**Gear-building robot kit**

**Who and why**
- The customer is a toy brand that sells to retail chains and renegotiates its price every year.
- It wants a motorised gear construction set for children of six and over. The child builds a robot that drives on tracks, turns its head and swings its arms, with the gears in plain sight.

**Play**
- At least 60 loose pieces, joined and parted by hand without tools.
- One switch sets everything moving.
- It drives straight over hard indoor floors, a metre in 10 to 20 seconds. No steering.
- The finished robot fits a 300 mm cube and weighs at most 550 g with its cells.
- It can be lifted by its body without coming apart.

**Power**
- 3 V from household cells, 1.5 W in normal running.
- At least two hours of play on one set of cells.

**Safety**
- EN 71 and EN 62115.
- Cells can be reached only with a tool, and no small part comes loose when they are changed.
- Cells put in the wrong way round do no harm.
- Children will hold the robot, push it and put fingers in the gears. Neither child nor drive may suffer.

**Volume and cost**
- 60,000 sets a year.
- Works cost of at most €9, without cells and carton. The chains will ask for less each year, so we can't start with costly contents.

**The maker**
- A plastics moulder with a small assembly bench.
- Its moulds may have plain slides, but no unscrewing or collapsing cores.
- Bench labour is short: at most ten minutes of handwork a set.

# The design

**What the brief asks of the drive**

The hard cases are a child's hand on a running gear, a robot lifted by its top, and moulding scatter in joints that must both hold and part. I estimate that the outer gears need 53 to 78 mN m at the first gear, with peaks of 123. That is to be tested.

**Design decisions**

1. **One motor drives everything.** Two motors could steer, but nobody asks for steering, and a second motor, reducer and set of leads works against the €9. Seventeen open gears turn together and carry the motion to the tracks, head and arms.

2. **A 10 mm grid.** Plates are six cells wide, 10 mm thick, and join by 10 mm fingers at a 50 mm pitch. Scaled to 12 mm cells, the 255 mm robot would be 306 mm high and miss the cube. At 8 mm, a six-cell motor box would be 48 mm wide, too narrow for a 50.5 mm AA cell.

3. **Open-backed plates.** A solid square plate has 25 cells of 1 cm³. Ten of these and the seven short plates would weigh about 370 g in ABS, against about 140 g as shells. The extra 230 g would break the 550 g limit. Faces are 1.6 mm thick, with ribs behind.

4. **Gears that mesh flat and round corners.** Module 5 with 6, 10 and 14 teeth gives pitch radii of 15, 25 and 35 mm. Two 10-tooth gears mesh at the plate pitch of 50 mm. A gear whose axis stands 10, 20 or 30 mm from an edge reaches 5 mm past it and meets a gear on the next face. The teeth are long and rounded, with some 4 mm of backlash, which also takes the 51 mm centres at the wheels.

5. **Both tracks from one train.** The near wheels are four meshes from the first gear and the far wheels seven. The odd difference reverses the turn, but the far axles also point the other way, so both tracks run forward, at the same speed. No cross shaft is needed.

6. **A special first gear.** The gear behind the tower stands 10 mm off centre to reach round the near corner, so its mesh with the drive gear is skew. The drive gear has waisted acetal teeth that push only as they leave the mesh. This works in one direction only, so the switch has no reverse.

7. **A flat motor box at the rear.** The tower is only 40 mm wide inside, so the cells couldn't lie across it. They lie across a 60 mm box, above a 130-size motor on its flat. AA cells should give about four hours at 0.4 A. AAA cells would give a little under two, by estimate.

8. **Worm first, then spur gears.** A worm on 22 teeth and two 12:40 stages give 22 × (40/12)² = 244 to 1. Spur stages of 12:40 alone would need five. At 10,000 rpm the first gear turns at 41 rpm and the wheels at 25, so the tracks run at 2π × 32.2 × 24.5/60 = 83 mm/s. At an assumed 37% efficiency the motor gives 0.7 × 244 × 0.37 = 63 mN m at its best point and 317 when stalled.

9. **A slip clutch inside the last wheel.** Four acetal leaves rest in a 16-notch PA6 star and slip at about 150 mN m, or forward at 177 when dry. That lies above the 123 peak and below the 220 that the motor reaches on new cells behind the fuse, and puts 150/15 = 10 N on the open teeth. Leaves of 2.2 mm at the root and 1 mm at the tip would slip dry at 200, too close to the 220. These are 4% thinner, and so 0.96³ = 0.885 times as stiff. With the grease gone the clutch can pass 217 mN m, or 14 N, so I size the load path for that. The shaft's 5 mm hexagon then sees about 10 MPa in torsion.

10. **Catches instead of friction.** Fingers are oversize by 0.02 mm a side, which a moulding scatter of 0.1 mm would swamp. Hidden pips 0.22 mm high click into grooves, and finger walls of 1.1 mm spring to let them pass, at an estimated 15 N. Gears snap on split acetal posts. Their barbs have a 30° ramp and the gear pivots' pegs a 50° one, so the gear should come off first.

11. **Tracks, arms and head.** Each track is one TPE loop of 28 pitches; separate links would make 56 pieces to mould and join. Each arm is an acetal coil, which yields when it hits something. The head plugs together from a foot, a forked neck and two eyes.

12. **A contact that refuses a reversed cell.** The plus contact lies 0.75 mm behind two legs in the box, and behind two ribs on the door. A cell's 1 mm pip reaches it, but a flat minus end doesn't, so one reversed cell is enough to open the circuit. Without the ribs, only a corner of the door's hook would hold a reversed cell off there. If that failed, a fresh cell could charge a flat one, which may leak or burst. A resettable fuse holds 0.55 A and trips at 1.1 A, against a jam in the reducer.

**Making, at 60,000 sets**

- ABS, injection moulded: plates, most gears, sprockets, head and motor box. One square-plate mould serves five colours and one medium-gear mould six, which helps the price.
- Acetal, injection moulded: pivots, arms, drive gear and most reducer gears, for spring and dry running. Plain slides form the barbs.
- PA6, injection moulded: worm and clutch hub, which rub on acetal.
- TPE, injection moulded: tracks, on a studded core inside four plain slides. The soft loop is lifted off the studs. The door's strap is moulded flat.
- Cell contacts are stamped from steel and nickel-plated; the springs are coiled.
- Bought: motor, switch, fuse, capacitor, pins, screws, insert, screw retainer and cells.
- Three 26 AWG leads, soldered on the bench with slack. None leaves the box.

**Assembly at the works**

1. Melt the insert into the motor deck. Solder the capacitor, fuse and springs, then the leads, two of which pass through holes in the deck.
2. Seat contacts, switch and knob.
3. Turn the deck over on a nest that keeps the contacts in. Lay in motor with worm, pins, clutch and greased gears, and close the cover with four screws.
4. Screw on the drive gear.
5. Stake the bridge contact and the strap to the door, and fit its captive screw. Pull the strap's barb through its wall in the box with pliers.
6. Hook on the hood and drive its two screws. It stays shut for good.
7. Glue the eyes.

**Assembly by the child**

1. Join the chassis to the motor box and fit the gears on its top and front. Put the tower's lower front and back gears on their plates before these go in from above, because the gears on the chassis would block them later. Then close the tower.
2. Press in the other pivots and snap on their gears, working out from the motor.
3. Add sprockets, stretch on the tracks, then add arms and head.
4. An adult fits the cells through the side door. It is the only part opened for service.

**Check against the brief**

- 60 pieces: met, 70 loose pieces with each eye and the motor box counted as one.
- Joined and parted by hand: to be tested with children. An edge should part at 15 to 30 N.
- One switch moves everything: met; the head turns, the arms swing 10 mm off their gears' axes, and the gears lie open. The nose only rides on the head.
- Straight, a metre in 10 to 20 s: 12 s by calculation. With cells at 1 V each, a need of 53 mN m leaves 12,000 × 2/3 × (1 − 53/147) = 5,100 rpm, or 24 s: missed, so the gears' drag must come down until 36 mN m is enough. To be tested, also on tired cells and for grip.
- 300 mm cube: met, 255 high, 253 wide and 222 long.
- 550 g: met by estimate, 460 g.
- Lifted by its body: to be tested. The weight is 4.5 N, against about 15 N for one edge.
- 3 V: met, 2 × 1.5 V. 1.5 W: about 0.4 × 3 = 1.2 W, to be tested. A slipping clutch briefly draws twice that.
- Two hours: to be tested.
- Cells behind a tool: met, by an M2.5 screw and a hook that laps 1.5 mm behind the hood. No small part loose: not shown until the strap is proved. The screw is captive, and a strap ties the door, which is only about 30 mm wide, to the box. Of the strap's 20 mm, 12 stay in the box and 8 hang out, so the door hangs below the cells' way out. That adds a piece to the cost and a step at the bench. How hard a pull the strap bears is to be worked out at its eye, where 2.5 × 0.8 = 2 mm² is left, and tested.
- Reversed cells: met with one reversed or both. Legs in the box and ribs on the door keep a flat minus end 0.75 mm off each plus contact, so the circuit is open.
- Held, pushed or fingers caught: missed, as the drive gear may wedge on a backward push until its teeth are reworked. The rest is to be tested.
- EN 71 and EN 62115: to be tested.
- €9, yearly price cuts and ten minutes: not costed. One motor, shared moulds and loose packing serve them. Pieces are to be priced and bench steps timed before release.
- 60,000 sets a year: open; mould cavities for 600,000 square plates, 780,000 medium gears and 900,000 pivots are to be worked out.
- Plain slides only: met, as no moulded hole has a thread and the soft tracks lift off a solid core.

**Trade-offs and weak spots**

- The skew mesh may wedge if the robot is pushed backwards. Children will do that, and the worm holds the shaft, so the drive gear's teeth must be reworked until they also turn backwards under the load that slips the clutch. That may cost some smoothness forwards, and whether one tooth shape can do both is still to be tried.
- The running need can pass the motor's best point of 63 mN m, and the robot then slows.
- The clutch protects the motor on new cells, but not on tired ones. Cells at 1 V each bring the motor to 220 × 2/3 = 147 mN m at most, and the clutch holds 150 greased and an estimated 177 dry. Softer leaves wouldn't do: set at the 123 peak itself, a dry clutch would still hold 177 × 123/150 = 145. A held robot may then stall the motor, perhaps without tripping the fuse, so motor and box must bear that heat, about 2 V × 1.45 A × 2/3 = 1.9 W. Their temperature is to be worked out and tested; if it is too high, the motor needs a thermal cut-out.
- The plates' hold depends on 0.22 mm pips. A scatter of 0.1 mm can take nearly half of that, so the hold must be worked out at both extremes.
- Under each wheel only three of the pivot's four pegs find a hole. The load on those three is still to be worked out.
- The arms sag by about 5 mm.
- The model still has the drive gear's teeth as they were before this change.

design.py (build123d, millimetres) builds the pieces and their assembly, and ends with product, the parts list, where each made piece names the folder of its shop programs. Its other words: bodies: what moves as one, the first standing still; joins: how the copies of a body hold; joints: a tree, each at 0 in the pose drawn; holds_by: the pair that keeps a setting, or hand, or load; stops: copies that meet at the end of a range; couples: gears, screws, belts and cables; rolls: how it runs on the floor; cables: drawn only; order: each copy with the way it comes from, and how far; show: about six seconds of the product at work; set: formed after fitting; along: threaded on before the wire is fixed; in_place: wound, tied or threaded where it sits; yearly: how many are made in a year; spec: the ratings, loads, sizes and flows of such a product; drives: what moves each axis. Part 1 of 2:

FILE: design.py
"""Gear droid: a motorised construction set of finger-jointed plates, snap-on gears, two tracks, two coil arms and a turning head."""

from functools import cache
from math import acos, cos, degrees, hypot, pi, radians, sin, sqrt, tan

from build123d import *


# The building system
CELL = 10  # hole grid, finger width and plate thickness
WALL, PLATE_WALL, FINGER_WALL = 1.4, 1.6, 1.1  # a finger's flank is thin enough to spring over a pip at some 15 N
RIB, RIB_H = 1.1, 6
DRAFT, FIT_DRAFT = 1, 0.6
GRIP, PLAY = 0.02, 0.15  # a side, on seats that are pushed together and on those that slip together
BAND = 3  # fingers bear on each other on this band, which has no draft
PIP_R, PIP_H, PIP_FOOT = 0.55, 0.22, 1.15
BARB, BARB_RETURN, BARB_LAND = 0.3, 30, 0.15  # pegs and posts spring back behind their holes, and a ramp lets them go when they are pulled
PIVOT_RETURN = 50  # the pegs of a gear's pivot have a steeper ramp, and stay in when the train is held
EDGE, LEAD_IN = 0.4, 0.3
PEG_HOLE, PEG_BOSS, HOLE_DEPTH = 2.2, 4.1, 5
PEG_L, PEG_BACK, PEG_W, PEG_TAPER = 6.6, 0.7, 1.5, 1.2  # a peg is flatter than its hole, so that it can give
SQUARE = (".X.X..", ".XXXXX", "XXXXX.", ".XXXXX", "XXXXX.", "X.X.X.")
SHORT = (".X.X..", ".XXXXX", "XXXXX.", "..X.XX")
SHORT_PLAIN = (*SHORT[:3], "..X.X.")
HALF = 3 * CELL  # half a plate over its fingers
PLATE_PITCH = 5 * CELL

# Outer gears and their pivots
MODULE = 5
SMALL, MEDIUM, LARGE = 6, 10, 14
GEAR_T, GEAR_GAP, DEDENDUM = 7, 3, 5.5
TOOTH_WALL = 1.1
# along a tooth: distance from the pitch circle, width, height, edge radius
TOOTH = ((-7.5, 5.9, 6.8, 1.9), (-4.5, 5.9, 6.7, 1.9), (-1.5, 5.8, 6.4, 1.8), (1, 5.2, 6, 1.6), (2.8, 3.5, 5.7, 1.2), (4, 1.3, 4.7, 0.5))
TOOTH_ROOM = ((-8, 3.7, 5.5, 1), (-4.5, 3.7, 5.4, 1), (-1.5, 3.6, 5.2, 1), (1, 2.9, 4.8, 0.8), (2.5, 1.6, 4.4, 0.6))
# The drive gear's axis passes one cell beside the next gear's. Its teeth are waisted, so that each pushes only as it leaves the mesh and none wedges forwards. On a backward push they still may
DRIVE_TOOTH = ((-7.5, 4.3, 6.1, 0.9), (-4.5, 4.7, 5.8, 0.9), (-1.5, 5.9, 5.2, 1), (1.5, 6.8, 4.5, 1.3), (3.9, 5.4, 4.2, 1.7), (5.2, 2.6, 3.2, 1))
DRIVE_ROOM = ((-8, 2.1, 4.9, 0.5), (-4.5, 2.4, 4.6, 0.5), (-1.5, 3.6, 4, 0.5), (1.5, 4.4, 3.3, 0.7), (3.8, 3, 2.8, 0.7))
DRIVE_GAP = 2
RELIEF_R, RELIEF = 18, 1  # the ends of the drive gear's teeth are relieved underneath, to pass over the boss of a gear pin
HUB, BORE, EYE, SEAT_H = 8.8, 5.4, 6.8, 5  # the barbs catch on a seat at the foot of the eye
THRUST_R, THRUST_T = 9.8, 1  # a ring on a gear's back runs on the pivot's base and keeps the gear upright
POST, POST_TIP, SPLIT, SPLIT_L = 5.2, 1.7, 1.3, 7.4
BASE, BASE_T, FLANGE, FLANGE_T = 20, 1.5, 28, 1.5
END_PLAY = 0.1

# Tracks
LINKS, SPROCKET_TEETH, TRACK_R = 28, 14, 32.2
TRACK_W, WINDOW_W, RAIL_T, RUNG, RAIL_HOLE = 14.4, 7.4, 2.4, 4.6, 1.8
KNUCKLE, SEAM_W, SEAM_DEPTH = 3, 0.5, 0.4  # the hooked links are moulded as one soft loop, with a seam at each joint
SAG = 21  # degrees by which the slack upper run leaves each sprocket
TRACK_START = 278.5  # the first rung, round the front sprocket
SPROCKET_ROOT, SPROCKET_GAP = 29.9, 6
SPROCKET_TOOTH = ((-4.5, 9, 6.8, 1), (-2.6, 8.6, 6.8, 1.2), (0, 7.2, 6.7, 1.5), (1.4, 5.8, 6.4, 1.5), (2.1, 4.2, 5.9, 1.2))
SPROCKET_ROOM = ((-5, 6.2, 5.5, 0.6), (-2.6, 6, 5.5, 0.6), (-0.6, 5, 5.4, 0.6), (0.9, 3.6, 5, 0.6))
KEY_W, KEY_H, SPOKE, SPOKE_H = 1.8, 2, 1.3, 4.5

# Arms
COIL_R, STRAND, COIL_PITCH, COIL_TURNS = 5.2, 2.8, 10.7, 7
DISC, DISC_RIM, DISC_T, ARM_L = 28.5, 1.2, 2.8, 77.8
WRIST_RISE = 0.3

# Head
FOOT_T, FOOT_BLADE, FOOT_H, FOOT_CLOCK = 1.3, 2.6, 12, -19.5
SPIGOT, SPIGOT_H, SOCKET = 13, 4.7, 9.4
NECK_W, NECK_H, EAVE, FORK_H, ROOF = 14.5, 19.7, 15, 26.7, 7.1
STALK, PLUG, PLUG_L = 14, 11.2, 7
MARK, MARK_H, SIDE_MARK_Z, NECK_SEAM, NECK_SEAM_Z = 3, 0.2, 15.3, 0.6, 11.6  # round marks on the neck's front, sides and roof, and a seam down each side
NOSE_OUT, NOSE_BOSS, NOSE_STEM, NOSE_ROOM = 13.5, 7.6, 4, 5.2
FOOT_CLICK, STALK_CLICK, NOSE_CLICK = 2.3, 5.6, 6.7  # depth of each catch in its socket
EYE_SPAN, BALL_R, BALL_BACK, BALL_FRONT = 56, 16, 7, 15
RIM_TEETH, RIM_ROOT, RIM_TIP, RIM_T, RIM_BACK = 14, 19, 24.5, 4.6, 8
COLLAR_R, RIM_L, RIM_SEAT, RIM_STOP = 17.4, 7.6, 3.2, 1
GLUE = 0.08  # a side, for the solvent that closes each eye

# Motor box, measured from the tower's centre line and from the underside of its deck
DECK = ("..X.X.", "XXXXX.", ".XXXXX", "XXXXX.", ".XXXXX", ".XXXX.", "XXXXX.", ".XXXXX", "XXXXX.", ".XXXXX", ".XXXX.")
DECK_Y0, DECK_Y1, CORE_W = 2 * CELL, 13 * CELL, 4 * CELL
HOOD_Y, HOOD_L, HOOD_TOP, HOOD_R, HOOD_EDGE = 106.5, 50, 35, 5, 1.2
PANEL_Y, PANEL_W, PANEL_L, PANEL_DEPTH = 97, 43, 24, 0.5
KNOB, KNOB_H, KNOB_Y, SWITCH_TRAVEL = 6.2, 2.4, 116.5, 4
SHELF_T, WELL_X, WELL_Y, WELL_TOP = 1.3, (-9, 20), 84.5, 18.1
PILOT, SCREW_HOLE, SCREW_ROOM, SCREW_BOSS, SCREW_FLOOR = 1.76, 2.4, 4.8, 4.6, 1.2  # for 2.2 tapping screws
COVER_SCREWS, COVER_SEAT = ((14, 36), (-14, 36), (14, 90), (-14, 122)), 2
HOOD_SCREWS, HOOD_SEAT = ((23.3, 125.3), (-23.3, 125.3)), 25
TAB_X, TAB_W, TAB_L, TAB_BARB = 12, 6, 3.4, 0.5  # two hooks hold the hood's front down
VENTS, VENT_W, VENT_L, VENT_PITCH = 4, 1.6, 16, 4  # under the motor

# Reducer
FINE, COARSE, BACKLASH, SHIFT = 0.5, 0.8, 0.15, 0.3  # modules of the worm and of the spur stages
PINION, WHEEL, WORM_WHEEL = 12, 40, 22
LOW, FACE, LEVEL, FLOAT = 2.1, 2.6, 3.4, 0.15  # underside of the lower stage, tooth width, rise from stage to stage, end float a side
WORM_R, WORM_L, WORM_Y, WORM_FACE = 2.5, 7, 97, 4
PIN, PIN_PLAY, PIN_SOCKET, PIN_BOSS, PIN_Z, PIN_LS = 2, 0.15, 2.05, 4, 0.9, (10, 12)  # ISO 2338 pins
SPINDLE, SLEEVE, JOURNAL, JOURNAL_PLAY, JOURNAL_TOP = 5.2, 7.6, 7, 0.2, 11.7
HEX, HEX_TOP = 5, 15.8
# Slip clutch: four leaves of the output wheel rest in the notches of a star, which slips at about 0.15 N m either way.
STAR_R, NOTCHES, NOTCH, WEB = 6.8, 16, 0.7, 0.9
DRIVE_FLANK, BACK_FLANK = 50, 25  # the leaves trail, and their pull helps to lift them, so the flank that drives is the steeper
LEAVES, LEAF_L, LEAF_ROOT, LEAF_TIP, LEAF_ROOM = 4, 9.8, 2.11, 0.96, 1.1
LEAF_INSET, ROOT_FILLET, LEAF_FILLET = 0.6, 0.9, 0.5  # a leaf thickens inward, away from the rim, and its inside corners are rounded, most on the stretched side of its root
OUT_Y = 51
STEP_YS = [OUT_Y + k * COARSE * (PINION + WHEEL) / 2 for k in (1, 2)]
MOTOR_X, MOTOR_Y, MOTOR_Z = WORM_R + FINE * WORM_WHEEL / 2, 99.3, 9.05
MOTOR_D, MOTOR_FLATS, MOTOR_L, MOTOR_BOSS, MOTOR_BELL, MOTOR_TAB = 20.1, 15.1, 25, 6.15, 10, 6.6  # a 130 motor

# Cell bay, its door on the far side, and the switch room behind it
AA_D, AA_L, AA_NUB, AA_BAY, CELL_YS, CELL_Z = 14.3, 50.3, 1.2, 14.8, (90.7, 105.3), 25.3  # for IEC LR6 cells, 14.5 x 49.2 to 50.5
SPRING_D, SPRING_WIRE, SPRING_TURNS, SPRING_L, SPRING_FREE = 4.8, 0.4, 3, 3.6, 8  # 3.3 N on the shortest cell, 4.6 N on the longest
STRIP, CONTACT_X, CONTACT_W, CONTACT_Z, TAG_W, TAG_L, TAG_HOLE = 0.3, 26.3, 10, (19.5, 32.6), 3.4, 5.5, 1.2
CONTACT_GUARD = 0.75  # the legs, and the door's ribs, stand less far before a contact than the shortest pip of an IEC LR6 cell, 1.0, reaches
BRIDGE_W, STAKE, STAKE_HOLE, STAKE_PITCH, STAKE_HEAD, STAKE_H = 7, 1.6, 1.7, 4, 2.6, 0.6
DOOR_W, DOOR_TOP, TONGUE_Z, TONGUE_W, TONGUE_LAP = 29.3, 32.8, 30, (3, 8), 1.5
DOOR_SCREW_Z, DOOR_BOSS, DOOR_BOSS_X, DOOR_HOLE, HEAD_ROOM = 15.6, 8, -26.5, 2.9, 5.6  # for an ISO 7045 M2.5
INSERT, INSERT_L, RETAINER, RETAINER_T, RETAINER_RUN = 3.5, 4, 5.5, 0.5, 4.3  # the moulded hole; the insert's knurl, which melts into its wall, is left off
STRAP_W, STRAP_T, STRAP_Z = 5, 0.8, 14.1  # the door's strap lies folded under the first cell
STRAP_SEAT, STRAP_EYE, STRAP_STAKE, STRAP_HEAD = -28.3, 86.3, 2.4, 4  # its end on the door
STRAP_X, STRAP_Y, STRAP_HOLE, STRAP_BARB = -18, 86.7, 2.8, 3.8  # its end in the box, in a wall whose hole is drawn the same way as the door screw's tunnel
PARTITION_Y, PARTITION_END, PARTITION_TOP = 113.6, 21.5, 31.8
SWITCH_L, SWITCH_W, SWITCH_H, SWITCH_PIN, SWITCH_Y, SWITCH_Z = 12.7, 6.9, 8, 4.7, 121.5, 21.3
LEVER_L, LEVER_W, LEVER_H = 4, 3, 3
FUSE_X, FUSE_Z, FUSE_RISE, FUSE_PITCH, FUSE_END, FUSE_RESTS = 12, 19.6, 7, 5.1, 19, (6.5, 17)  # the fuse stands in free air, 3 mm and more from every wall
WIRE_HOLES = ((-5.5, 117), (16.8, 116.8))

# Heights above the floor
AXLE_Z = TRACK_R + RUNG / 2
DECK_TOP = AXLE_Z + 3 * CELL
DECK_Z = DECK_TOP - CELL
TOWER_TOP = DECK_TOP + 2 * PLATE_PITCH
FRONT_Y = -HALF - PLATE_PITCH

ON_FLOOR = (Align.CENTER, Align.CENTER, Align.MIN)
HANGING = (Align.CENTER, Align.CENTER, Align.MAX)
FOUR_PEGS = [(x, y) for x in (CELL / 2, -CELL / 2) for y in (CELL / 2, -CELL / 2)]
HUB_LOW, GEAR_CATCH = BASE_T + END_PLAY - GEAR_GAP, GEAR_GAP + SEAT_H + END_PLAY
HAND_Z = ARM_L + WRIST_RISE - HUB_LOW
HOOD_FRONT = HOOD_Y - HOOD_L / 2
COVER_BOSS_Z = COVER_SEAT + SCREW_FLOOR
STAR_Z = LOW + LEVEL + WEB
BAY_Y = sum(CELL_YS) / 2
BRIDGE_X, BRIDGE_L = CONTACT_X - AA_L - SPRING_L, CELL_YS[1] - CELL_YS[0] + BRIDGE_W + 1
TAG_Z = CONTACT_Z[0] - TAG_L + TAG_W / 2
INSERT_X = DOOR_BOSS_X + RETAINER_RUN + RETAINER_T
SHELF_TOP = CELL + SHELF_T
LEVER_TOP = SWITCH_Z + SWITCH_H + LEVER_H
SLIDER_Z = HOOD_TOP - WALL - 2 * PLAY - LEVER_TOP
EYE_REACH = EYE_SPAN / sqrt(2)


# ---------------------------------------------------------------- shared features

def turned(*points):
    """A solid of revolution about z through (radius, z) points."""
    with BuildPart() as part:
        with BuildSketch(Plane.XZ) as section:
            Polygon(*points, align=None)
        revolve(section.sketch, Axis.Z)
    return part.part


def tapered(outline, z, height, draft=DRAFT):
    """An outline at z, drawn up (or down, if height is negative) with draft."""
    with BuildPart() as part:
        for face in outline.faces():
            extrude(face.moved(Pos(0, 0, z)), abs(height), dir=(0, 0, height), taper=draft)
    return part.part


def lean(height, draft=FIT_DRAFT):
    return height * tan(radians(draft))


def oblong(x0, x1, y0, y1):
    with BuildSketch() as outline:
        with Locations(((x0 + x1) / 2, (y0 + y1) / 2)):
            Rectangle(abs(x1 - x0), abs(y1 - y0))
    return outline.sketch


def cells(pattern):
    """The middles of a finger pattern's cells."""
    return [((i - 2.5) * CELL, ((len(pattern) - 1) / 2 - j) * CELL) for j, row in enumerate(pattern) for i, mark in enumerate(row) if mark == "X"]


def fingered(middles, grow):
    with BuildSketch() as outline:
        with Locations(*middles):
            Rectangle(CELL, CELL)
        offset(amount=grow, kind=Kind.INTERSECTION)
    return outline.sketch


def hexagon(across):
    with BuildSketch() as outline:
        RegularPolygon(across / 2, 6, major_radius=False)
    return outline.sketch


def pip():
    """A low cone, proud of z = 0."""
    return turned((0, -0.08), (PIP_FOOT, -0.08), (PIP_R, PIP_H), (0, PIP_H))


def pip_groove():
    """Takes a mate's pip. It runs out toward -y, the plate's open back, so that the core can form it."""
    with BuildPart() as part:
        for z, half in ((-PIP_H, PIP_R), (0.08, PIP_FOOT)):
            with BuildSketch(Plane.XY.rotated((FIT_DRAFT, 0, 0)).offset(z)), Locations((0, half)):
                Rectangle(2 * half, CELL / 2 + 1 + half, align=(Align.CENTER, Align.MAX))
        loft()
    return part.part


def flank(middle_y, turn, x, way=1):
    """A place on a finger's flank, x along a plate's edge; its z points out of the flank, and its y to the plate's face."""
    return Location((0, middle_y), turn) * Plane((x, HALF - CELL / 2, CELL / 2), (0, way, 0), (way, 0, 0)).location


def clicks(middles, middle_y):
    """The places of the pips and of the grooves: one of both on each edge of a square plate round middle_y, as far as there are fingers for them."""
    pips, grooves = ([flank(middle_y, turn, x) for turn in range(0, 360, 90)] for x in (CELL, -CELL))
    bottom = min(y for _, y in middles) - CELL / 2
    if bottom > middle_y - HALF:  # a short edge lacks one of the two, and has it at the square's middle instead
        pips.append(flank(middle_y, 270, 0, -1))
        grooves.append(flank(middle_y, 90, 0, -1))

    def on_finger(place):
        behind = (place * Pos(0, 0, -CELL / 2)).position
        return place.position.Y > bottom + 1 and any(hypot(behind.X - x, behind.Y - y) < 1 for x, y in middles)

    return list(filter(on_finger, pips)), list(filter(on_finger, grooves))


def plate_clicks(pattern):
    return clicks(cells(pattern), len(pattern) * CELL / 2 - HALF)


def ramp(rise, slope=BARB_RETURN):
    """The length over which a barb's back rises so far."""
    return rise / tan(radians(slope))


def grid(radius):
    """The peg holes that a gear of this root radius has room for."""
    line = [(k + 0.5) * CELL for k in range(-3, 3)]
    return [(x, y) for x in line for y in line if hypot(x, y) < radius - 2]


def peg_hole():
    r = PEG_HOLE / 2
    return turned((0, 0), (r + LEAD_IN / 2, 0), (r + lean(HOLE_DEPTH - LEAD_IN), -LEAD_IN), (r, -HOLE_DEPTH), (0, -HOLE_DEPTH))


def peg_tube():
    """The tube behind a peg hole, from within the wall down to where the barb catches"""
    return turned((0, -HOLE_DEPTH), (PEG_BOSS / 2, -HOLE_DEPTH), (PEG_BOSS / 2 + lean(HOLE_DEPTH - WALL / 2, DRAFT), -WALL / 2), (0, -WALL / 2))


def peg(slope):
    """A springy finger below z = 0 that lies against the +x side of its hole, with its barb behind the hole's end"""
    r, crest = PEG_HOLE / 2, HOLE_DEPTH + ramp(BARB, slope)
    blank = turned((0, 0), (r + lean(HOLE_DEPTH), 0), (r, -HOLE_DEPTH), (r + BARB, -crest), (r + BARB, -crest - BARB_LAND), (r - 0.15, -PEG_L), (0, -PEG_L))
    with BuildPart() as part:
        for z, back, width in ((0, PEG_BACK, PEG_W), (-PEG_L, PEG_BACK - BARB, PEG_TAPER)):
            with BuildSketch(Plane.XY.offset(z)), Locations((-back, 0)):
                Rectangle(back + PEG_HOLE, width, align=(Align.MIN, Align.CENTER))
        loft()
        add(blank, mode=Mode.INTERSECT)
    return part.part


def pegs(spots, way=0, clock=0, slope=BARB_RETURN):
    """Pegs on a hole grid that is turned by clock, with their barbs outward along the direction way."""
    one, ahead = peg(slope), Vector(1, 0).rotate(Axis.Z, way)
    middles = [Vector(spot).rotate(Axis.Z, clock) for spot in spots]
    return [Location(middle, (0, 0, way if middle.dot(ahead) > 0 else way + 180)) * one for middle in middles]


def tooth(rows, radius, below=0):
    """A long round-backed tooth along +x, or the room inside one."""
    with BuildPart() as part:
        for along, width, height, edge in rows:
            top = width / 2 - lean(height, DRAFT)
            with BuildSketch(Plane((radius + along, 0, 0), (0, 1, 0), (1, 0, lean(2, DRAFT)))) as section:
                Polygon((-width / 2, -below), (width / 2, -below), (top, height), (-top, height), align=None)
                fillet(section.vertices().group_by(Axis.Y)[-1], edge)
        loft()
    return part.part


def root_disc(root, height, flats):
    """Round, or with a flat between each two teeth."""
    top = root - lean(height, DRAFT)
    with BuildPart() as part:
        if flats:
            with BuildSketch():
                RegularPolygon(root, flats, major_radius=False)
            extrude(amount=height, taper=DRAFT)
        else:
            Cone(root, top, height, align=ON_FLOOR)
        chamfer(part.faces().sort_by(Axis.Z)[-1].edges(), EDGE)
    return part.part


def toothed_shell(teeth, radius, root, rows, room_rows, flats, start=0):
    """An open-backed wheel, its rim following the teeth, with a tube behind each peg hole."""
    one, room = tooth(rows, radius), tooth(room_rows, radius, below=0.5)
    disc, hollow = root_disc(root, GEAR_T, flats), root_disc(root - TOOTH_WALL, GEAR_T - WALL, flats)
    tube, hole = peg_tube(), peg_hole()
    with BuildPart() as shell:
        add(disc)
        with PolarLocations(0, teeth, start):
            add(one)
        add(hollow, mode=Mode.SUBTRACT)
        with PolarLocations(0, teeth, start):
            add(room, mode=Mode.SUBTRACT)
        with Locations(*[(x, y, GEAR_T) for x, y in grid(root + 0.1)]):
            add(tube)
            add(hole, mode=Mode.SUBTRACT)
    return shell.part


def hub(low):
    """The tube that runs on a pivot's post, from low up to the wheel's face."""
    return turned((0, low), (HUB / 2 - 0.3, low), (HUB / 2, GEAR_T - WALL / 2), (0, GEAR_T - WALL / 2))


def thrust_ring(low):
    """A wide ring round the four inner holes, as long as the hub, and a rib from the hub to each of their tubes"""
    top, inner = GEAR_T - WALL / 2, THRUST_R - THRUST_T
    ring = turned((inner, low), (THRUST_R, low), (THRUST_R + lean(top - low, DRAFT), top), (inner - lean(top - low, DRAFT), top))
    rib = tapered(oblong(BORE / 2, CELL / sqrt(2) - PEG_HOLE / 2 - LEAD_IN, -PEG_HOLE / 2, PEG_HOLE / 2), top, WALL / 2 - HOLE_DEPTH)
    return [ring, *[Rot(0, 0, turn) * rib for turn in range(45, 360, 90)]]


def snap_bore(low):
    return turned((0, low), (BORE / 2 + LEAD_IN, low), (BORE / 2 + lean(SEAT_H - low - LEAD_IN), low + LEAD_IN), (BORE / 2, SEAT_H), (EYE / 2, SEAT_H), (EYE / 2, GEAR_T), (0, GEAR_T))


def split_post(diameter, hole, catch):
    """A post on z = 0 with the draft of its hole, slit down to a round root, whose two barbs lie against the end of a hole at the height catch."""
    r, crest, top = diameter / 2, catch + ramp(BARB), catch + POST_TIP
    shank = turned((0, 0), (r + lean(catch), 0), (r, catch), (r - 0.2, top), (0, top))
    ring = turned((0, catch - ramp(BARB)), (hole / 2 - BARB, catch - ramp(BARB)), (hole / 2 + BARB, crest), (hole / 2 + BARB, crest + BARB_LAND), (r - 0.3, top), (0, top))
    root = SPLIT / 2 - 0.1
    with BuildPart() as post:
        add(ring)
        Box(CELL, 0.6 * hole, top, align=ON_FLOOR, mode=Mode.INTERSECT)
        add(shank)
        with BuildSketch(Plane.XZ):
            with BuildLine():
                sides = Polyline((root, top - SPLIT_L + root), (SPLIT / 2, top), (-SPLIT / 2, top), (-root, top - SPLIT_L + root))
                ThreePointArc(sides @ 1, (0, top - SPLIT_L), sides @ 0)
            make_face()
        extrude(amount=CELL, both=True, mode=Mode.SUBTRACT)
    return post.part


def flange(thickness):
    return turned((0, 0), (FLANGE / 2, 0), (FLANGE / 2, thickness - EDGE), (FLANGE / 2 - EDGE, thickness), (0, thickness))


# ---------------------------------------------------------------- plates, gears and pivots

def plate(pattern):
    middles, ceiling = cells(pattern), CELL - PLATE_WALL
    outline, inside = fingered(middles, GRIP), fingered(middles, -FINGER_WALL)
    band, upper, room = tapered(outline, 0, BAND, 0), tapered(outline, BAND, CELL - BAND), tapered(inside, 0, ceiling)
    across, along = 2 * CELL - FINGER_WALL / 2, (len(pattern) / 2 - 1) * CELL - FINGER_WALL / 2
    ribs = [tapered(oblong(-x, x, -y, y), ceiling, -RIB_H, FIT_DRAFT) for x, y in ((across, RIB / 2), (RIB / 2, along))]
    tube, hole, catch, groove, (pips, grooves) = peg_tube(), peg_hole(), pip(), pip_groove(), plate_clicks(pattern)
    with BuildPart() as part:
        add([band, upper])
        chamfer(part.faces().sort_by(Axis.Z)[-1].edges(), EDGE)
        add(room, mode=Mode.SUBTRACT)
        add(ribs)
        with Locations(*pips):
            add(catch)
        with Locations(*grooves):
            add(groove, mode=Mode.SUBTRACT)
        with Locations(*[(x, y, CELL) for x, y in middles]):
            add(tube)
            add(hole, mode=Mode.SUBTRACT)
    return part.part


@cache
def make_square_plate():
    return plate(SQUARE)


@cache
def make_short_plate():
    return plate(SHORT)


@cache
def make_plain_short_plate():
    return plate(SHORT_PLAIN)


def gear_shell(teeth, rows=TOOTH, room_rows=TOOTH_ROOM):
    radius = MODULE * teeth / 2
    return toothed_shell(teeth, radius, radius - DEDENDUM, rows, room_rows, teeth)


def gear(teeth):
    shell, tube, eye = gear_shell(teeth), hub(HUB_LOW), snap_bore(HUB_LOW)
    thrust = thrust_ring(HUB_LOW) if teeth > SMALL else []
    with BuildPart() as part:
        add([shell, tube, *thrust])
        add(eye, mode=Mode.SUBTRACT)
    return part.part


@cache
def make_small_gear():
    return gear(SMALL)


@cache
def make_medium_gear():
    return gear(MEDIUM)


@cache
def make_large_gear():
    return gear(LARGE)


def gear_post():
    return split_post(POST, BORE, GEAR_CATCH)


def pivot(spots):
    post, pins = gear_post(), pegs(spots, slope=PIVOT_RETURN)
    with BuildPart() as part:
        with BuildSketch():
            RectangleRounded(BASE, BASE, 1)
        extrude(amount=BASE_T)
        add([post, *pins])
    return part.part


@cache
def make_pivot():
    return pivot(FOUR_PEGS)


@cache
def make_front_pivot():
    """Stands at the chassis's upper edge, where a finger's side takes the place of one hole"""
    return pivot(FOUR_PEGS[1:])


@cache
def make_nose_pivot():
    disc, post, stem = flange(FLANGE_T), gear_post(), split_post(NOSE_STEM + 2 * GRIP, NOSE_STEM, NOSE_CLICK)
    with BuildPart() as part:
        add([disc, post])
        add(stem, rotation=(180, 0, 0))
    return part.part


# ---------------------------------------------------------------- running gear

@cache
def make_wheel_pivot():
    """Its barbs draw the sprocket onto the flange, without end play."""
    disc, post, pins = flange(FLANGE_T), split_post(POST, BORE, SPROCKET_GAP + SEAT_H), pegs(FOUR_PEGS)
    key = tapered(oblong(-HUB / 2, HUB / 2, -KEY_W / 2, KEY_W / 2), FLANGE_T, KEY_H, FIT_DRAFT)  # drives the sprocket
    with BuildPart() as part:
        add([disc, post, key, *pins])
        Cone(1.3, 1.2, SPROCKET_GAP - FLANGE_T - 0.5, align=ON_FLOOR, mode=Mode.SUBTRACT)  # cores out the post's foot
    return part.part


@cache
def make_sprocket():
    low = FLANGE_T - SPROCKET_GAP
    shell, tube, eye = toothed_shell(SPROCKET_TEETH, TRACK_R, SPROCKET_ROOT, SPROCKET_TOOTH, SPROCKET_ROOM, 0, 90), hub(low), snap_bore(low)
    thrust, spoke = thrust_ring(low), tapered(oblong(THRUST_R - THRUST_T / 2, SPROCKET_ROOT - TOOTH_WALL / 2, -SPOKE / 2, SPOKE / 2), GEAR_T - WALL, -SPOKE_H, FIT_DRAFT)
    with BuildPart() as part:
        add([shell, tube, *thrust])
        with PolarLocations(0, 4):
            add(spoke)
        add(eye, mode=Mode.SUBTRACT)
        with Locations((0, 0, low)):
            Box(CELL, KEY_W + 0.25, KEY_H + 0.2, align=ON_FLOOR, mode=Mode.SUBTRACT)  # keyway
    return part.part


def rungs():
    """The rungs' middles: along the floor, round the rear sprocket, through the sag and round the front one."""
    leave = (PLATE_PITCH - TRACK_R * sin(radians(SAG)), TRACK_R * cos(radians(SAG)))
    with BuildLine() as run:
        floor = Line((-PLATE_PITCH, -TRACK_R), (PLATE_PITCH, -TRACK_R))
        rear = TangentArc(floor @ 1, leave, tangent=floor % 1)
        sag = TangentArc(leave, (-leave[0], leave[1]), tangent=rear % 1)
        front = TangentArc(sag @ 1, floor @ 0, tangent=sag % 1)
    spots = []
    for k in range(LINKS):
        way = TRACK_R * radians(TRACK_START - 270) + k * run.wire().length / LINKS
        for leg in (floor, rear, sag, front, floor):
            if way <= leg.length:
                spots.append(leg @ (way / leg.length))
                break
            way -= leg.length
    return spots


def link(length):
    """One pitch of the ladder, from a rung's middle along +x."""
    rail = (TRACK_W - WINDOW_W) / 2
    with BuildPart() as part:
        with Locations(*[(length / 2, 0, side * (TRACK_W - rail) / 2) for side in (1, -1)]):
            Box(length, RAIL_T, rail)
            with GridLocations(0.4 * length, 0, 2, 1):
                Cylinder(RAIL_HOLE / 2, RAIL_T, rotation=(90, 0, 0), mode=Mode.SUBTRACT)
        Cylinder(RUNG / 2, WINDOW_W - 0.6)
        Cylinder(KNUCKLE / 2, TRACK_W)
        with Locations(*[((KNUCKLE + SEAM_W) / 2 + 0.1, 0, side * TRACK_W / 2) for side in (1, -1)]):
            Box(SEAM_W, KNUCKLE, 2 * SEAM_DEPTH, mode=Mode.SUBTRACT)
    return part.part


@cache
def make_track():
    spots = rungs()
    steps = [b - a for a, b in zip(spots, spots[1:] + spots[:1])]
    pitches = [Plane(spot, step, (0, 0, 1)) * link(step.length) for spot, step in zip(spots, steps)]
    with BuildPart() as part:
        add(pitches)
    return part.part


# ---------------------------------------------------------------- arms

def arm_disc():
    with BuildPart() as part:
        with BuildSketch(Plane.XZ):
            with BuildLine():
                Polyline((0, DISC_T), (0, 0), (DISC / 2, 0), (DISC / 2, DISC_RIM))
                crown = Line((0, DISC_T), (COIL_R + STRAND, DISC_T - 0.15))
                TangentArc(crown @ 1, (DISC / 2, DISC_RIM), tangent=crown % 1)
            make_face()
        revolve(axis=Axis.Z)
        with Locations(Location((0, 0, DISC_T + 0.12), (DRAFT, 0, 0))):  # a sloping pad lets the mould draw out from under the first turn
            Cylinder(COIL_R + 0.1, WALL, align=HANGING, rotation=(0, 0, 180))
    return part.part


@cache
def make_arm():
    disc, pins = arm_disc(), pegs(FOUR_PEGS, 90)
    start, post = (ARM_L - COIL_PITCH * COIL_TURNS) / 2, split_post(BORE + 2 * GRIP, BORE, SEAT_H - HUB_LOW)
    with BuildPart() as part:
        with BuildLine() as coil:
            Helix(COIL_PITCH, COIL_PITCH * COIL_TURNS, COIL_R, center=(0, 0, start))
        path = coil.edge()
        cuts = [0, *[(k + 0.25) / COIL_TURNS for k in range(COIL_TURNS)], 1]
        with BuildSketch(Plane(path @ 0, x_dir=(1, 0, 0), z_dir=path % 0)):
            Circle(STRAND / 2)
        sweep(path=Wire([path.trim(a, b) for a, b in zip(cuts, cuts[1:])]), is_frenet=True, clean=False)
        for k in range(1, 2 * COIL_TURNS):  # a bead fills each crook, where the mould's steel would be caught
            with Locations(Location((0, 0, start + k * COIL_PITCH / 2), (0, 0, 180 * k))), Locations(Location((COIL_R - STRAND / 2, 0, 0), (90 + DRAFT, 0, 0))):
                Cylinder(0.55, 6.4)
        add(disc)
        with Locations(Location((0, 0, ARM_L), (180, 0, 0))):
            add(disc)
        add(pins)
        with Locations((0, 0, ARM_L)):
            Cone(DISC / 2, HUB / 2, WRIST_RISE, align=ON_FLOOR)  # draft under the hand
        with Locations((0, 0, ARM_L + WRIST_RISE)):
            add(post)
    return part.part


# ---------------------------------------------------------------- head

def window(length):
    """A hole along +z for a pip to click into."""
    return turned((0, -0.5), (PIP_R + 2 * PIP_H, -0.5), (PIP_R + 2 * PIP_H + lean(length, DRAFT), length), (0, length))


FOOT_CATCH = Location((0, SOCKET / 2 - lean(FOOT_CLICK), FOOT_CLICK), (-90, 0, 0))  # at the back of the neck
STALK_CATCH = Location((EYE_REACH - ROOF - STALK_CLICK, 0, -PLUG / 2), (180, 0, 0))  # at the back of each stalk


@cache
def make_neck_foot():
    disc, pins, catch = flange(FOOT_T), pegs(FOUR_PEGS, 90, FOOT_CLOCK), pip()
    with BuildPart() as part:
        add(disc)
        with BuildSketch(Plane.XY.offset(FOOT_T)):
            Rectangle(SOCKET + 2 * GRIP, FOOT_BLADE)
            Rectangle(FOOT_BLADE, SOCKET + 2 * GRIP)
        extrude(amount=FOOT_H, taper=FIT_DRAFT)
        chamfer(part.faces().sort_by(Axis.Z)[-1].edges(), EDGE)
        with BuildSketch(Plane.XY.offset(FOOT_T)):  # the blade that clocks the neck
            Rectangle(SPIGOT, FOOT_BLADE)
        extrude(amount=SPIGOT_H, taper=FIT_DRAFT)
        with Locations(Pos(0, 0, FOOT_T) * FOOT_CATCH):
            add(catch)
        add(pins)
    return part.part


@cache
def make_neck():
    apex = FORK_H + ROOF * sqrt(2)
    inner = apex - WALL * sqrt(2)
    forks = [Location((0, FORK_H, 0), (0, 0, angle)) for angle in (45, 135)]
    catch, hole, ledge = pip(), window(2 * WALL), NOSE_OUT - NOSE_CLICK
    socket = turned((0, -WALL), (NOSE_ROOM / 2 + lean(ledge + WALL), -WALL), (NOSE_ROOM / 2, ledge), (NOSE_STEM / 2, ledge), (NOSE_STEM / 2 + lean(NOSE_CLICK - LEAD_IN), NOSE_OUT - LEAD_IN),
                    (NOSE_STEM / 2 + LEAD_IN, NOSE_OUT), (0, NOSE_OUT))
    with BuildPart() as part:
        with BuildSketch(Plane.XZ):
            Polygon((-NECK_W / 2, SPIGOT_H), (NECK_W / 2, SPIGOT_H), (NECK_W / 2, NECK_H), (EAVE, NECK_H), (EAVE, apex - EAVE), (0, apex),
                    (-EAVE, apex - EAVE), (-EAVE, NECK_H), (-NECK_W / 2, NECK_H), align=None)
        extrude(amount=NECK_W / 2, both=True, taper=DRAFT)
        with BuildSketch(Plane.XZ):
            with Locations((0, SPIGOT_H / 2 + 0.25)):
                Rectangle(SPIGOT, SPIGOT_H + 0.5)
        extrude(amount=SPIGOT / 2, both=True, taper=DRAFT)
        with BuildSketch(Plane.XZ):  # a plug for each eye stalk
            with Locations(*forks), Locations((ROOF + PLUG_L / 2 - 0.25, 0)):
                Rectangle(PLUG_L + 0.5, PLUG + 2 * GRIP)
        extrude(amount=PLUG / 2 + GRIP, both=True, taper=0.5)
        with Locations(*[Plane.XZ.location * fork for fork in forks]), Locations(Location((ROOF + STALK_CLICK, 0, -PLUG / 2 - GRIP), (180, 0, 0))):
            add(catch)
        for side in (1, -1):  # cored from front and back to a web in the middle
            with BuildSketch(Plane.XZ.offset(side * NECK_W / 2)):
                Polygon((NECK_H + WALL - inner + 1, NECK_H + WALL), (inner - NECK_H - WALL - 1, NECK_H + WALL), (inner - NECK_H - WALL - 1, NECK_H + WALL + 1),
                        (0, inner), (NECK_H + WALL - inner + 1, NECK_H + WALL + 1), align=None)
                with Locations(*forks), Locations((ROOF + 0.3, 0)):
                    Rectangle(PLUG_L - 2 * WALL - 0.3, PLUG - 2 * WALL, align=(Align.MIN, Align.CENTER))
            extrude(amount=-side * (NECK_W - WALL) / 2, taper=DRAFT, mode=Mode.SUBTRACT)
        with Locations(Location((0, 0, FORK_H), (90, 0, 0))):  # socket for the nose, opened from behind up to the ledge for its barbs
            Cone(NOSE_BOSS / 2 + 0.2, NOSE_BOSS / 2, NOSE_OUT, align=ON_FLOOR)
            add(socket, mode=Mode.SUBTRACT)
        for side in (1, -1):
            with Locations(Location((side * NECK_W / 2, 0, SIDE_MARK_Z), (0, 90, 0)), Location((side * (EAVE - MARK / 2), 0, apex - EAVE + MARK / 2), (0, 45 * side, 0))):
                Cylinder(MARK / 2, 2 * MARK_H)
            with Locations((side * NECK_W / 2, 0, NECK_SEAM_Z)):
                Box(2 * MARK_H, NECK_SEAM, NECK_H - NECK_SEAM_Z, align=ON_FLOOR)
        with Locations(Location((0, -SPIGOT / 2, MARK / 2 + EDGE), (90, 0, 0))):
            Cylinder(MARK / 2, 2 * MARK_H, mode=Mode.SUBTRACT)
        for length, width, height in ((SOCKET, SOCKET, NECK_H), (NECK_W, FOOT_BLADE + 0.2, SPIGOT_H + 0.1)):  # socket and slot for the foot
            with BuildSketch():
                Rectangle(length, width)
            extrude(amount=height, taper=FIT_DRAFT, mode=Mode.SUBTRACT)
        with Locations(FOOT_CATCH):
            add(hole, mode=Mode.SUBTRACT)
    return part.part


def ball_end(radius, straight, flare):
    """A half ball below z = 0, with a nearly straight length above it."""
    with BuildPart() as part:
        with BuildSketch(Plane.XZ):
            with BuildLine():
                RadiusArc((0, -radius), (radius, 0), -radius)
                Polyline((radius, 0), (radius + flare, straight), (0, straight), (0, -radius))
            make_face()
        revolve(axis=Axis.Z)
    return part.part


@cache
def make_eye_cup():
    """The back of an eye, open toward +z, with its stalk along +x."""
    length, flare, end = BALL_BACK + STALK / 2, 0.2, EYE_REACH - ROOF
    mouth = RIM_BACK + RIM_SEAT
    waist = BALL_R - GLUE + lean(mouth - STALK / 2)
    outside, inside = ball_end(waist - flare, length, flare), ball_end(BALL_R - WALL - flare, BALL_BACK + mouth, flare + 0.1)
    stalk = tapered(oblong(BALL_R / 2, end, -STALK / 2, STALK / 2), STALK / 2, -STALK, FIT_DRAFT)
    hole = window(2 * WALL)
    with BuildPart() as part:
        with Locations((0, 0, -BALL_BACK)):
            add(outside, rotation=(0, 0, 180))
        with Locations((0, 0, STALK / 2)):
            Cone(waist, BALL_R - GLUE, mouth - STALK / 2, align=ON_FLOOR, rotation=(0, 0, 180))
        add(stalk)
        with Locations((0, 0, -BALL_BACK)):
            add(inside, mode=Mode.SUBTRACT)
        with BuildSketch(Plane.YZ.offset(end)):  # socket for the neck's plug
            Rectangle(PLUG + 0.1, PLUG + 0.1)
        extrude(amount=BALL_R + 0.5 - end, taper=FIT_DRAFT, mode=Mode.SUBTRACT)
        with Locations(STALK_CATCH):
            add(hole, mode=Mode.SUBTRACT)
    return part.part


@cache
def make_eye_rim():
    lip, stop = COLLAR_R - lean(RIM_L), RIM_SEAT + RIM_STOP
    ring = turned((BALL_R + LEAD_IN, 0), (COLLAR_R, 0), (lip, RIM_L - EDGE), (lip - EDGE, RIM_L), (BALL_R + LEAD_IN / 2, RIM_L), (BALL_R, BALL_FRONT - RIM_BACK),
                  (BALL_R, stop), (BALL_R - WALL, stop), (BALL_R - WALL, RIM_SEAT), (BALL_R, RIM_SEAT), (BALL_R + lean(RIM_SEAT - LEAD_IN), LEAD_IN))
    with BuildPart() as part:
        with BuildSketch():
            Circle(RIM_ROOT)
            with PolarLocations(0, RIM_TEETH):
                Polygon((RIM_ROOT - 1, -2.7), (RIM_ROOT + 2.5, -1.8), (RIM_TIP, -0.6), (RIM_TIP, 0.6), (RIM_ROOT + 2.5, 1.8), (RIM_ROOT - 1, 2.7), align=None)
        extrude(amount=RIM_T, taper=DRAFT)
        Cylinder(COLLAR_R - 0.5, RIM_T, align=ON_FLOOR, mode=Mode.SUBTRACT)
        add(ring)
    return part.part


@cache
def make_eye_dome():
    """The front of an eye; z = 0 is the middle of its ball."""
    skirt, r, inner = BALL_FRONT - RIM_BACK - RIM_SEAT - RIM_STOP, BALL_R - GLUE, BALL_R - WALL
    with BuildPart() as part:
        with BuildSketch(Plane.XZ):
            with BuildLine():
                Polyline((inner, 0), (inner + 0.1, -skirt), (r - LEAD_IN, -skirt), (r, LEAD_IN - skirt), (r, 0))
                RadiusArc((r, 0), (0, r), -r)
                Line((0, r), (0, inner))
                RadiusArc((0, inner), (inner, 0), inner)
            make_face()
        revolve(axis=Axis.Z)
    return part.part


# ---------------------------------------------------------------- motor box

def deck_cells():
    return [(x, y + (DECK_Y0 + DECK_Y1) / 2) for x, y in cells(DECK[::-1])]


def deck_fingers():
    return [(x, y) for x, y in deck_cells() if abs(x) > CORE_W / 2 or y < DECK_Y0 + CELL]


def deck_clicks():
    return clicks([(x, y) for x, y in deck_fingers() if y < PLATE_PITCH + 2 * CELL], PLATE_PITCH)


def pillar(x, y, d, low, high):
    """A round boss that hangs from high down to low, with draft."""
    return Pos(x, y, 0) * turned((0, low), (d / 2, low), (d / 2 + lean(high - low), high), (0, high))


def bore(diameter, depth):
    """A hole from z = 0 upward, with draft."""
    return turned((0, 0), (diameter / 2, 0), (diameter / 2 - lean(depth), depth), (0, depth))


def wall(x0, x1, y0, y1, start, end):
    """A rib that is drawn from the height start to the height end."""
    return tapered(oblong(x0, x1, y0, y1), start, end - start, FIT_DRAFT)


def on_door(x):
    """A place on the door screw's axis, whose z points into the box."""
    return Location((x, BAY_Y, DOOR_SCREW_Z), (0, 90, 0))


def contact_holder():
    """A post behind a cell contact, and a notched leg at each of its edges."""
    half, low, back = CONTACT_W / 2, CONTACT_Z[0], HALF - WALL - 0.3
    post = wall(CONTACT_X + STRIP, back, -SPRING_D / 2, SPRING_D / 2, SHELF_TOP, CELL_Z + 4)
    legs = [wall(CONTACT_X - CONTACT_GUARD, back, side * (half - 1.2), side * (half + 1.3), SHELF_TOP, low + BAND) for side in (1, -1)]
    with BuildPart() as part:
        add(legs)
        with Locations((CONTACT_X, 0, low)):
            Box(CELL, CONTACT_W + PLAY, BAND, align=(Align.MIN, Align.CENTER, Align.MIN), mode=Mode.SUBTRACT)
        add(post)
    return part.part


@cache
def make_motor_deck():
    """A double plate with the reducer under it, and at its rear the motor well, the cell bay and the switch room."""
    fingers, ceiling, side, inner = deck_fingers(), CELL - WALL, CORE_W / 2, HALF - WALL - 0.2
    outline, roof, rear = fingered(deck_cells(), GRIP), WELL_TOP - WALL, DECK_Y1 - WALL
    slab = [tapered(outline, CELL, -BAND, 0), tapered(outline, CELL - BAND, BAND - CELL)]
    shelf = tapered(oblong(-inner, inner, HOOD_FRONT + WALL + TAB_BARB + 0.2, DECK_Y1 - 0.1), CELL, SHELF_T, 0)
    well = tapered(oblong(WELL_X[0], WELL_X[1] + 0.2, WELL_Y, DECK_Y1 - 0.1), CELL, WELL_TOP - CELL)
    rooms = [tapered(oblong(WALL - side, side - WALL, DECK_Y0 + CELL + WALL, rear), 0, ceiling),
             tapered(oblong(WALL - side + 0.2, side - WALL - 0.2, WELL_Y + WALL, rear - 0.2), ceiling, WALL, 0),
             tapered(oblong(WELL_X[0] + WALL, WELL_X[1] - WALL - 0.2, WELL_Y + WALL, rear - 0.2), CELL, roof - CELL),
             *[tapered(fingered([spot], -FINGER_WALL), 0, ceiling) for spot in fingers]]
    open_fingers, tube, hole = [(x, y) for x, y in fingers if y < HOOD_FRONT], peg_tube(), peg_hole()
    catch, groove, (pips, grooves) = pip(), pip_groove(), deck_clicks()
    # for the reducer and the motor
    bosses = [pillar(0, STEP_YS[0], PIN_BOSS, LOW + LEVEL + FACE + FLOAT, PIN_Z + PIN_LS[0] + 1.1), pillar(0, STEP_YS[1], PIN_BOSS, MOTOR_Z + WORM_FACE / 2 + FLOAT, roof)]
    screw_tops = [ceiling if y < WELL_Y else roof if x > WELL_X[0] else CELL for x, y in COVER_SCREWS]
    bosses += [pillar(x, y, SCREW_BOSS, COVER_BOSS_Z, top) for (x, y), top in zip(COVER_SCREWS, screw_tops)]
    pilots = [Pos(x, y, COVER_BOSS_Z) * bore(PILOT, top + 0.4 - COVER_BOSS_Z) for (x, y), top in zip(COVER_SCREWS, screw_tops)]
    cradles = ((MOTOR_Y - WALL - FLOAT, MOTOR_BOSS, 4.4, 8, MOTOR_Z - MOTOR_BOSS / 2), (MOTOR_Y + MOTOR_L + FLOAT, MOTOR_BELL, 7, 7, MOTOR_Z + 1.4))
    bulkheads = [wall(MOTOR_X - left, MOTOR_X + right, y, y + WALL, roof, low) for y, _, left, right, low in cradles]
    # for the cells, the switch, the fuse and the hood
    rails = [wall(2 - inner, WELL_X[0] + 0.5, y - WALL / 2, y + WALL / 2, SHELF_TOP, CELL_Z - AA_BAY / 2) for y in CELL_YS]
    rails += [wall(INSERT_X + INSERT_L + 1.5, WELL_X[1] - 1, BAY_Y - 0.7, BAY_Y + 0.7, SHELF_TOP, CELL_Z - 3.5),
              wall(0.2 - inner, PARTITION_END, PARTITION_Y - 0.8, PARTITION_Y + 0.8, SHELF_TOP, PARTITION_TOP),
              wall(STRAP_X, STRAP_X + WALL, STRAP_Y - 2.7, CELL_YS[0], SHELF_TOP, STRAP_Z + 3.2)]  # the last one holds the door's strap
    holder, door_boss = contact_holder(), wall(DOOR_BOSS_X, INSERT_X + INSERT_L + 2.4, BAY_Y - DOOR_BOSS / 2 - 0.2, BAY_Y + DOOR_BOSS / 2 + 0.2, SHELF_TOP, DOOR_SCREW_Z)
    run = RETAINER_RUN + RETAINER_T
    tunnel = turned((0, 0), (RETAINER / 2 + 0.3, 0), (RETAINER / 2 + 0.25, run), (INSERT / 2, run), (INSERT / 2, run + INSERT_L + 1), (0, run + INSERT_L + 1))
    posts = [wall(-SWITCH_W / 2 - WALL, SWITCH_W / 2 + WALL, SWITCH_Y + end * (SWITCH_L / 2 - 0.8), SWITCH_Y + end * (SWITCH_L / 2 + 1.2), WELL_TOP, SWITCH_Z + BAND - 0.1)
             for end in (1, -1)]
    rests = [wall(x - RIB / 2, x + RIB / 2, SWITCH_Y + end * 0.5, SWITCH_Y + end * 2, WELL_TOP, FUSE_Z + 1) for x in FUSE_RESTS for end in (1, -1)]
    tower = turned((0, CELL), (SCREW_ROOM / 2 + 1.4, CELL), (SCREW_ROOM / 2 + 1.4 - lean(HOOD_SEAT - CELL), HOOD_SEAT + SCREW_FLOOR), (0, HOOD_SEAT + SCREW_FLOOR))
    tower_room = turned((0, CELL), (SCREW_ROOM / 2 + lean(HOOD_SEAT - CELL), CELL), (SCREW_ROOM / 2, HOOD_SEAT), (SCREW_HOLE / 2, HOOD_SEAT),
                        (SCREW_HOLE / 2, HOOD_SEAT + SCREW_FLOOR), (0, HOOD_SEAT + SCREW_FLOOR))
    with BuildPart() as part:
        add([*slab, shelf, well, *rails])
        add(rooms, mode=Mode.SUBTRACT)
        with Locations(*pips):
            add(catch)
        with Locations(*grooves):
            add(groove, mode=Mode.SUBTRACT)
        with Locations(*[(x, y, CELL) for x, y in open_fingers]):
            add(tube)
            add(hole, mode=Mode.SUBTRACT)
        add([*bosses, *bulkheads, *posts, *rests, door_boss])
        with Locations(*[(0, y) for y in CELL_YS]):
            add(holder)
        with Locations(*HOOD_SCREWS):
            add(tower)
            add(tower_room, mode=Mode.SUBTRACT)
        with Locations(on_door(DOOR_BOSS_X)):  # the retainer travels with the screw through a tunnel before the insert
            Cylinder(DOOR_BOSS / 2 + 0.1, run + INSERT_L + 2.3, align=ON_FLOOR)
            add(tunnel, mode=Mode.SUBTRACT)
        with Locations((0, OUT_Y, ceiling)):  # the clutch hub's bearing
            Cylinder(JOURNAL / 2 + WALL, JOURNAL_TOP - 2 * FLOAT - ceiling, align=ON_FLOOR)
            Cylinder((JOURNAL + JOURNAL_PLAY) / 2, JOURNAL_TOP - ceiling, align=ON_FLOOR, mode=Mode.SUBTRACT)
        for y, length in zip(STEP_YS, PIN_LS):  # blind sockets for the gear pins
            with Locations((0, y, PIN_Z)):
                Cylinder(PIN_SOCKET / 2, length + FLOAT, align=ON_FLOOR, mode=Mode.SUBTRACT)
        with Locations((0, STEP_YS[1], WELL_TOP)):
            Cone(0.8, 0.9, 4, align=HANGING, mode=Mode.SUBTRACT)  # cores out the tall boss
        add(pilots, mode=Mode.SUBTRACT)
        for y, boss, *_ in cradles:  # notches for the motor's two bearing bosses
            with BuildSketch(Plane.XZ.offset(-y)):
                with Locations((MOTOR_X, MOTOR_Z)):
                    Circle(boss / 2 + 0.1)
                    Rectangle(boss + 0.2, boss / 2 + 0.1, align=(Align.CENTER, Align.MAX))
            extrude(amount=-WALL, mode=Mode.SUBTRACT)
        with Locations(*[Location((0, y, CELL_Z), (0, 90, 0)) for y in CELL_YS]):
            Cylinder(AA_BAY / 2, CORE_W + 2, mode=Mode.SUBTRACT)
        with Locations(Location((STRAP_X, STRAP_Y, STRAP_Z), (0, 90, 0))):
            Cylinder(STRAP_HOLE / 2, WALL, align=ON_FLOOR, mode=Mode.SUBTRACT)
        with Locations((0, SWITCH_Y, SWITCH_Z)):
            Box(SWITCH_W - 2 * GRIP, SWITCH_L - 2 * GRIP, SWITCH_H, align=ON_FLOOR, mode=Mode.SUBTRACT)
        with Locations(*[(x, y, WELL_TOP) for x, y in WIRE_HOLES]):
            Cylinder(1.2, 2 * WALL, mode=Mode.SUBTRACT)
        with Locations((0, HOOD_FRONT, CELL)), GridLocations(2 * TAB_X, 0, 2, 1):  # slots for the hood's hooks
            Box(TAB_W + 2 * PLAY, WALL + TAB_BARB + 0.2, WALL, align=(Align.CENTER, Align.MIN, Align.MAX), mode=Mode.SUBTRACT)
    return part.part

@cache
def make_gear_cover():
    """Closes the reducer from below"""
    half = CORE_W / 2 - WALL - PLAY
    plate_ = tapered(oblong(-half, half, DECK_Y0 + CELL + WALL + PLAY, DECK_Y1 - WALL - PLAY), 0, WALL, 0)
    with BuildPart() as part:
        add(plate_)
        with Locations(*COVER_SCREWS):
            Cylinder(SCREW_ROOM / 2 + SCREW_FLOOR, COVER_BOSS_Z, align=ON_FLOOR)
            Cylinder(SCREW_ROOM / 2, COVER_SEAT, align=ON_FLOOR, mode=Mode.SUBTRACT)
            Cylinder(SCREW_HOLE / 2, COVER_BOSS_Z, align=ON_FLOOR, mode=Mode.SUBTRACT)
        with Locations(*[(0, y) for y in STEP_YS]):
            Cylinder(PIN_BOSS / 2 + 0.5, LOW - FLOAT, align=ON_FLOOR)
            with Locations((0, 0, PIN_Z)):
                Cylinder(PIN_SOCKET / 2, LOW, align=ON_FLOOR, mode=Mode.SUBTRACT)
        with Locations((0, OUT_Y)):
            Cylinder((SPINDLE + JOURNAL_PLAY) / 2, WALL, align=ON_FLOOR, mode=Mode.SUBTRACT)
        with BuildSketch():
            with Locations((MOTOR_X, MOTOR_Y + MOTOR_L / 2)), GridLocations(VENT_PITCH, 0, VENTS, 1):
                SlotOverall(VENT_L, VENT_W, rotation=90)
        extrude(amount=WALL, mode=Mode.SUBTRACT)
    return part.part


def hood_form(inset):
    block = tapered(oblong(inset - HALF, HALF - inset, HOOD_FRONT + inset, HOOD_FRONT + HOOD_L - inset), CELL, HOOD_TOP - CELL - inset)
    with BuildPart() as part:
        add(block)
        fillet(part.edges().group_by(Axis.Z)[-1].filter_by(Axis.Y), HOOD_R - inset)
        if inset < HOOD_EDGE:
            ends = part.faces().sort_by(Axis.Y)
            fillet([edge for face in (ends[0], ends[-1]) for edge in face.edges() if edge.center().Z > CELL + 1], HOOD_EDGE - inset)
    return part.part


def doorway(gap=0):
    """The door's opening through the far wall, less a gap. A tongue of the hood hangs into it between the two cells."""
    half, top = DOOR_W / 2 - gap, DOOR_TOP - gap
    corners = ((half + lean(top - CELL, DRAFT), CELL + gap), (half, top), (TONGUE_W[1] / 2 + gap, top), (TONGUE_W[0] / 2 + gap, TONGUE_Z - gap))
    with BuildPart() as part:
        with BuildSketch(Plane.YZ.offset(-HALF - 1)):
            Polygon(*[(BAY_Y + side * y, z) for side in (1, -1) for y, z in corners[::side]], align=None)
        extrude(amount=HOOD_R + 1)
    return part.part


@cache
def make_hood():
    """The motor box's top, which stays shut for good."""
    outside, inside, opening, top = hood_form(0), hood_form(WALL), doorway(), HOOD_TOP - WALL
    # inside: two screw bosses, and ribs along which the cells slide
    bosses = [pillar(x, y, SCREW_BOSS, HOOD_SEAT + SCREW_FLOOR, top + WALL / 4) for x, y in HOOD_SCREWS]
    ribs = [wall(-CORE_W / 2, CORE_W / 2, y - RIB / 2, y + RIB / 2, top, low) for y, low in (*[(y, CELL_Z + AA_BAY / 2) for y in CELL_YS], (BAY_Y, CELL_Z + 4))]
    pilot, catch = bore(PILOT, top - HOOD_SEAT - SCREW_FLOOR), CELL - WALL - 0.05
    with BuildPart() as part:
        add(outside)
        add([inside, opening], mode=Mode.SUBTRACT)
        add([*bosses, *ribs])
        with Locations(*[(x, y, HOOD_SEAT + SCREW_FLOOR) for x, y in HOOD_SCREWS]):
            add(pilot, mode=Mode.SUBTRACT)
        with BuildSketch(*[Plane.YZ.offset(side * TAB_X) for side in (1, -1)]):  # the hooks
            with Locations((HOOD_FRONT, 0)):
                Polygon((0, CELL), (0, catch), (-TAB_BARB, catch), (-TAB_BARB, catch - 0.3), (0.2, CELL - TAB_L), (WALL - 0.1, CELL - TAB_L), (WALL, CELL), align=None)
        extrude(amount=TAB_W / 2, both=True)
        with BuildSketch(Plane.XY.offset(HOOD_TOP)):
            with Locations((0, PANEL_Y)):
                RectangleRounded(PANEL_W, PANEL_L, 3)
        extrude(amount=-PANEL_DEPTH, taper=30, mode=Mode.SUBTRACT)
        with BuildSketch(Plane.XY.offset(HOOD_TOP)):
            with Locations((0, KNOB_Y + SWITCH_TRAVEL / 2)):
                SlotCenterToCenter(SWITCH_TRAVEL + 0.4, KNOB + 0.4, rotation=90)
        extrude(amount=-WALL, mode=Mode.SUBTRACT)
    return part.part


def stake(d, head, sheet, set_):
    """A post through a sheet that lies on z = 0, with its end melted to a head or still tall."""
    tall = sheet + STAKE_H * (head / d) ** 2
    headed = [(d / 2, sheet), (head / 2, sheet), (head / 2, sheet + STAKE_H), (0, sheet + STAKE_H)]
    return turned((0, 0), (d / 2, 0), *(headed if set_ else [(d / 2, tall), (0, tall)]))


def battery_door(set_):
    """Hooks behind the hood's tongue, is shut by one captive screw, and carries the bridge contact on two stakes and its strap on a third"""
    outside, inside, outline, behind = hood_form(0), hood_form(WALL), doorway(PLAY), hood_form(WALL + 0.05)
    face, pad_z = BRIDGE_X - STRIP, CELL_Z + BRIDGE_W / 2 + PLAY
    post, strap_post = stake(STAKE, STAKE_HEAD, STRIP, set_), stake(STRAP_STAKE, STRAP_HEAD, STRAP_T, set_)
    with BuildPart() as hook:
        with Locations((BRIDGE_X + 0.9, BAY_Y, pad_z)):
            Box(HOOD_R, TONGUE_W[1], TONGUE_Z + TONGUE_LAP - pad_z, align=(Align.MAX, Align.CENTER, Align.MIN))
        add(behind, mode=Mode.INTERSECT)
    with BuildPart() as part:
        add(outside)
        add(inside, mode=Mode.SUBTRACT)
        with Locations((face, BAY_Y, CELL_Z - BRIDGE_W / 2)):  # a seat for the bridge, which runs on up to the hook
            Box(1.2, BRIDGE_L, TONGUE_Z + TONGUE_LAP - CELL_Z + BRIDGE_W / 2, align=(Align.MAX, Align.CENTER, Align.MIN))
        with Locations(*[(BRIDGE_X + CONTACT_GUARD, CELL_YS[1], CELL_Z + way * (pad_z - CELL_Z + RIB / 2)) for way in (1, -1)]):  # ribs that hold a reversed cell off the bridge
            Box(2, 4, RIB, align=(Align.MAX, Align.CENTER, Align.CENTER))
        with Locations((STRAP_SEAT, STRAP_EYE, STRAP_Z)):  # a seat for the strap
            Box(0.9, STRAP_W, STRAP_W, align=(Align.MAX, Align.CENTER, Align.CENTER))
        add(outline, mode=Mode.INTERSECT)
        add(hook.part)
        with Locations(on_door(DOOR_BOSS_X)):
            Cylinder(DOOR_BOSS / 2, DOOR_BOSS_X + HALF - WALL / 2, align=HANGING)
            Cylinder(DOOR_HOLE / 2, HOOD_R, align=HANGING, mode=Mode.SUBTRACT)
        with Locations(on_door(DOOR_BOSS_X - SCREW_FLOOR)):
            Cylinder(HEAD_ROOM / 2, HOOD_R, align=HANGING, mode=Mode.SUBTRACT)
        with Locations(Location((STRAP_SEAT, STRAP_EYE, STRAP_Z), (0, 90, 0))):
            add(strap_post)
        with Locations(*[Location((face, BAY_Y + side * STAKE_PITCH / 2, CELL_Z), (0, 90, 0)) for side in (1, -1)]):
            add(post)
    return part.part


@cache
def make_battery_door():
    return battery_door(True)
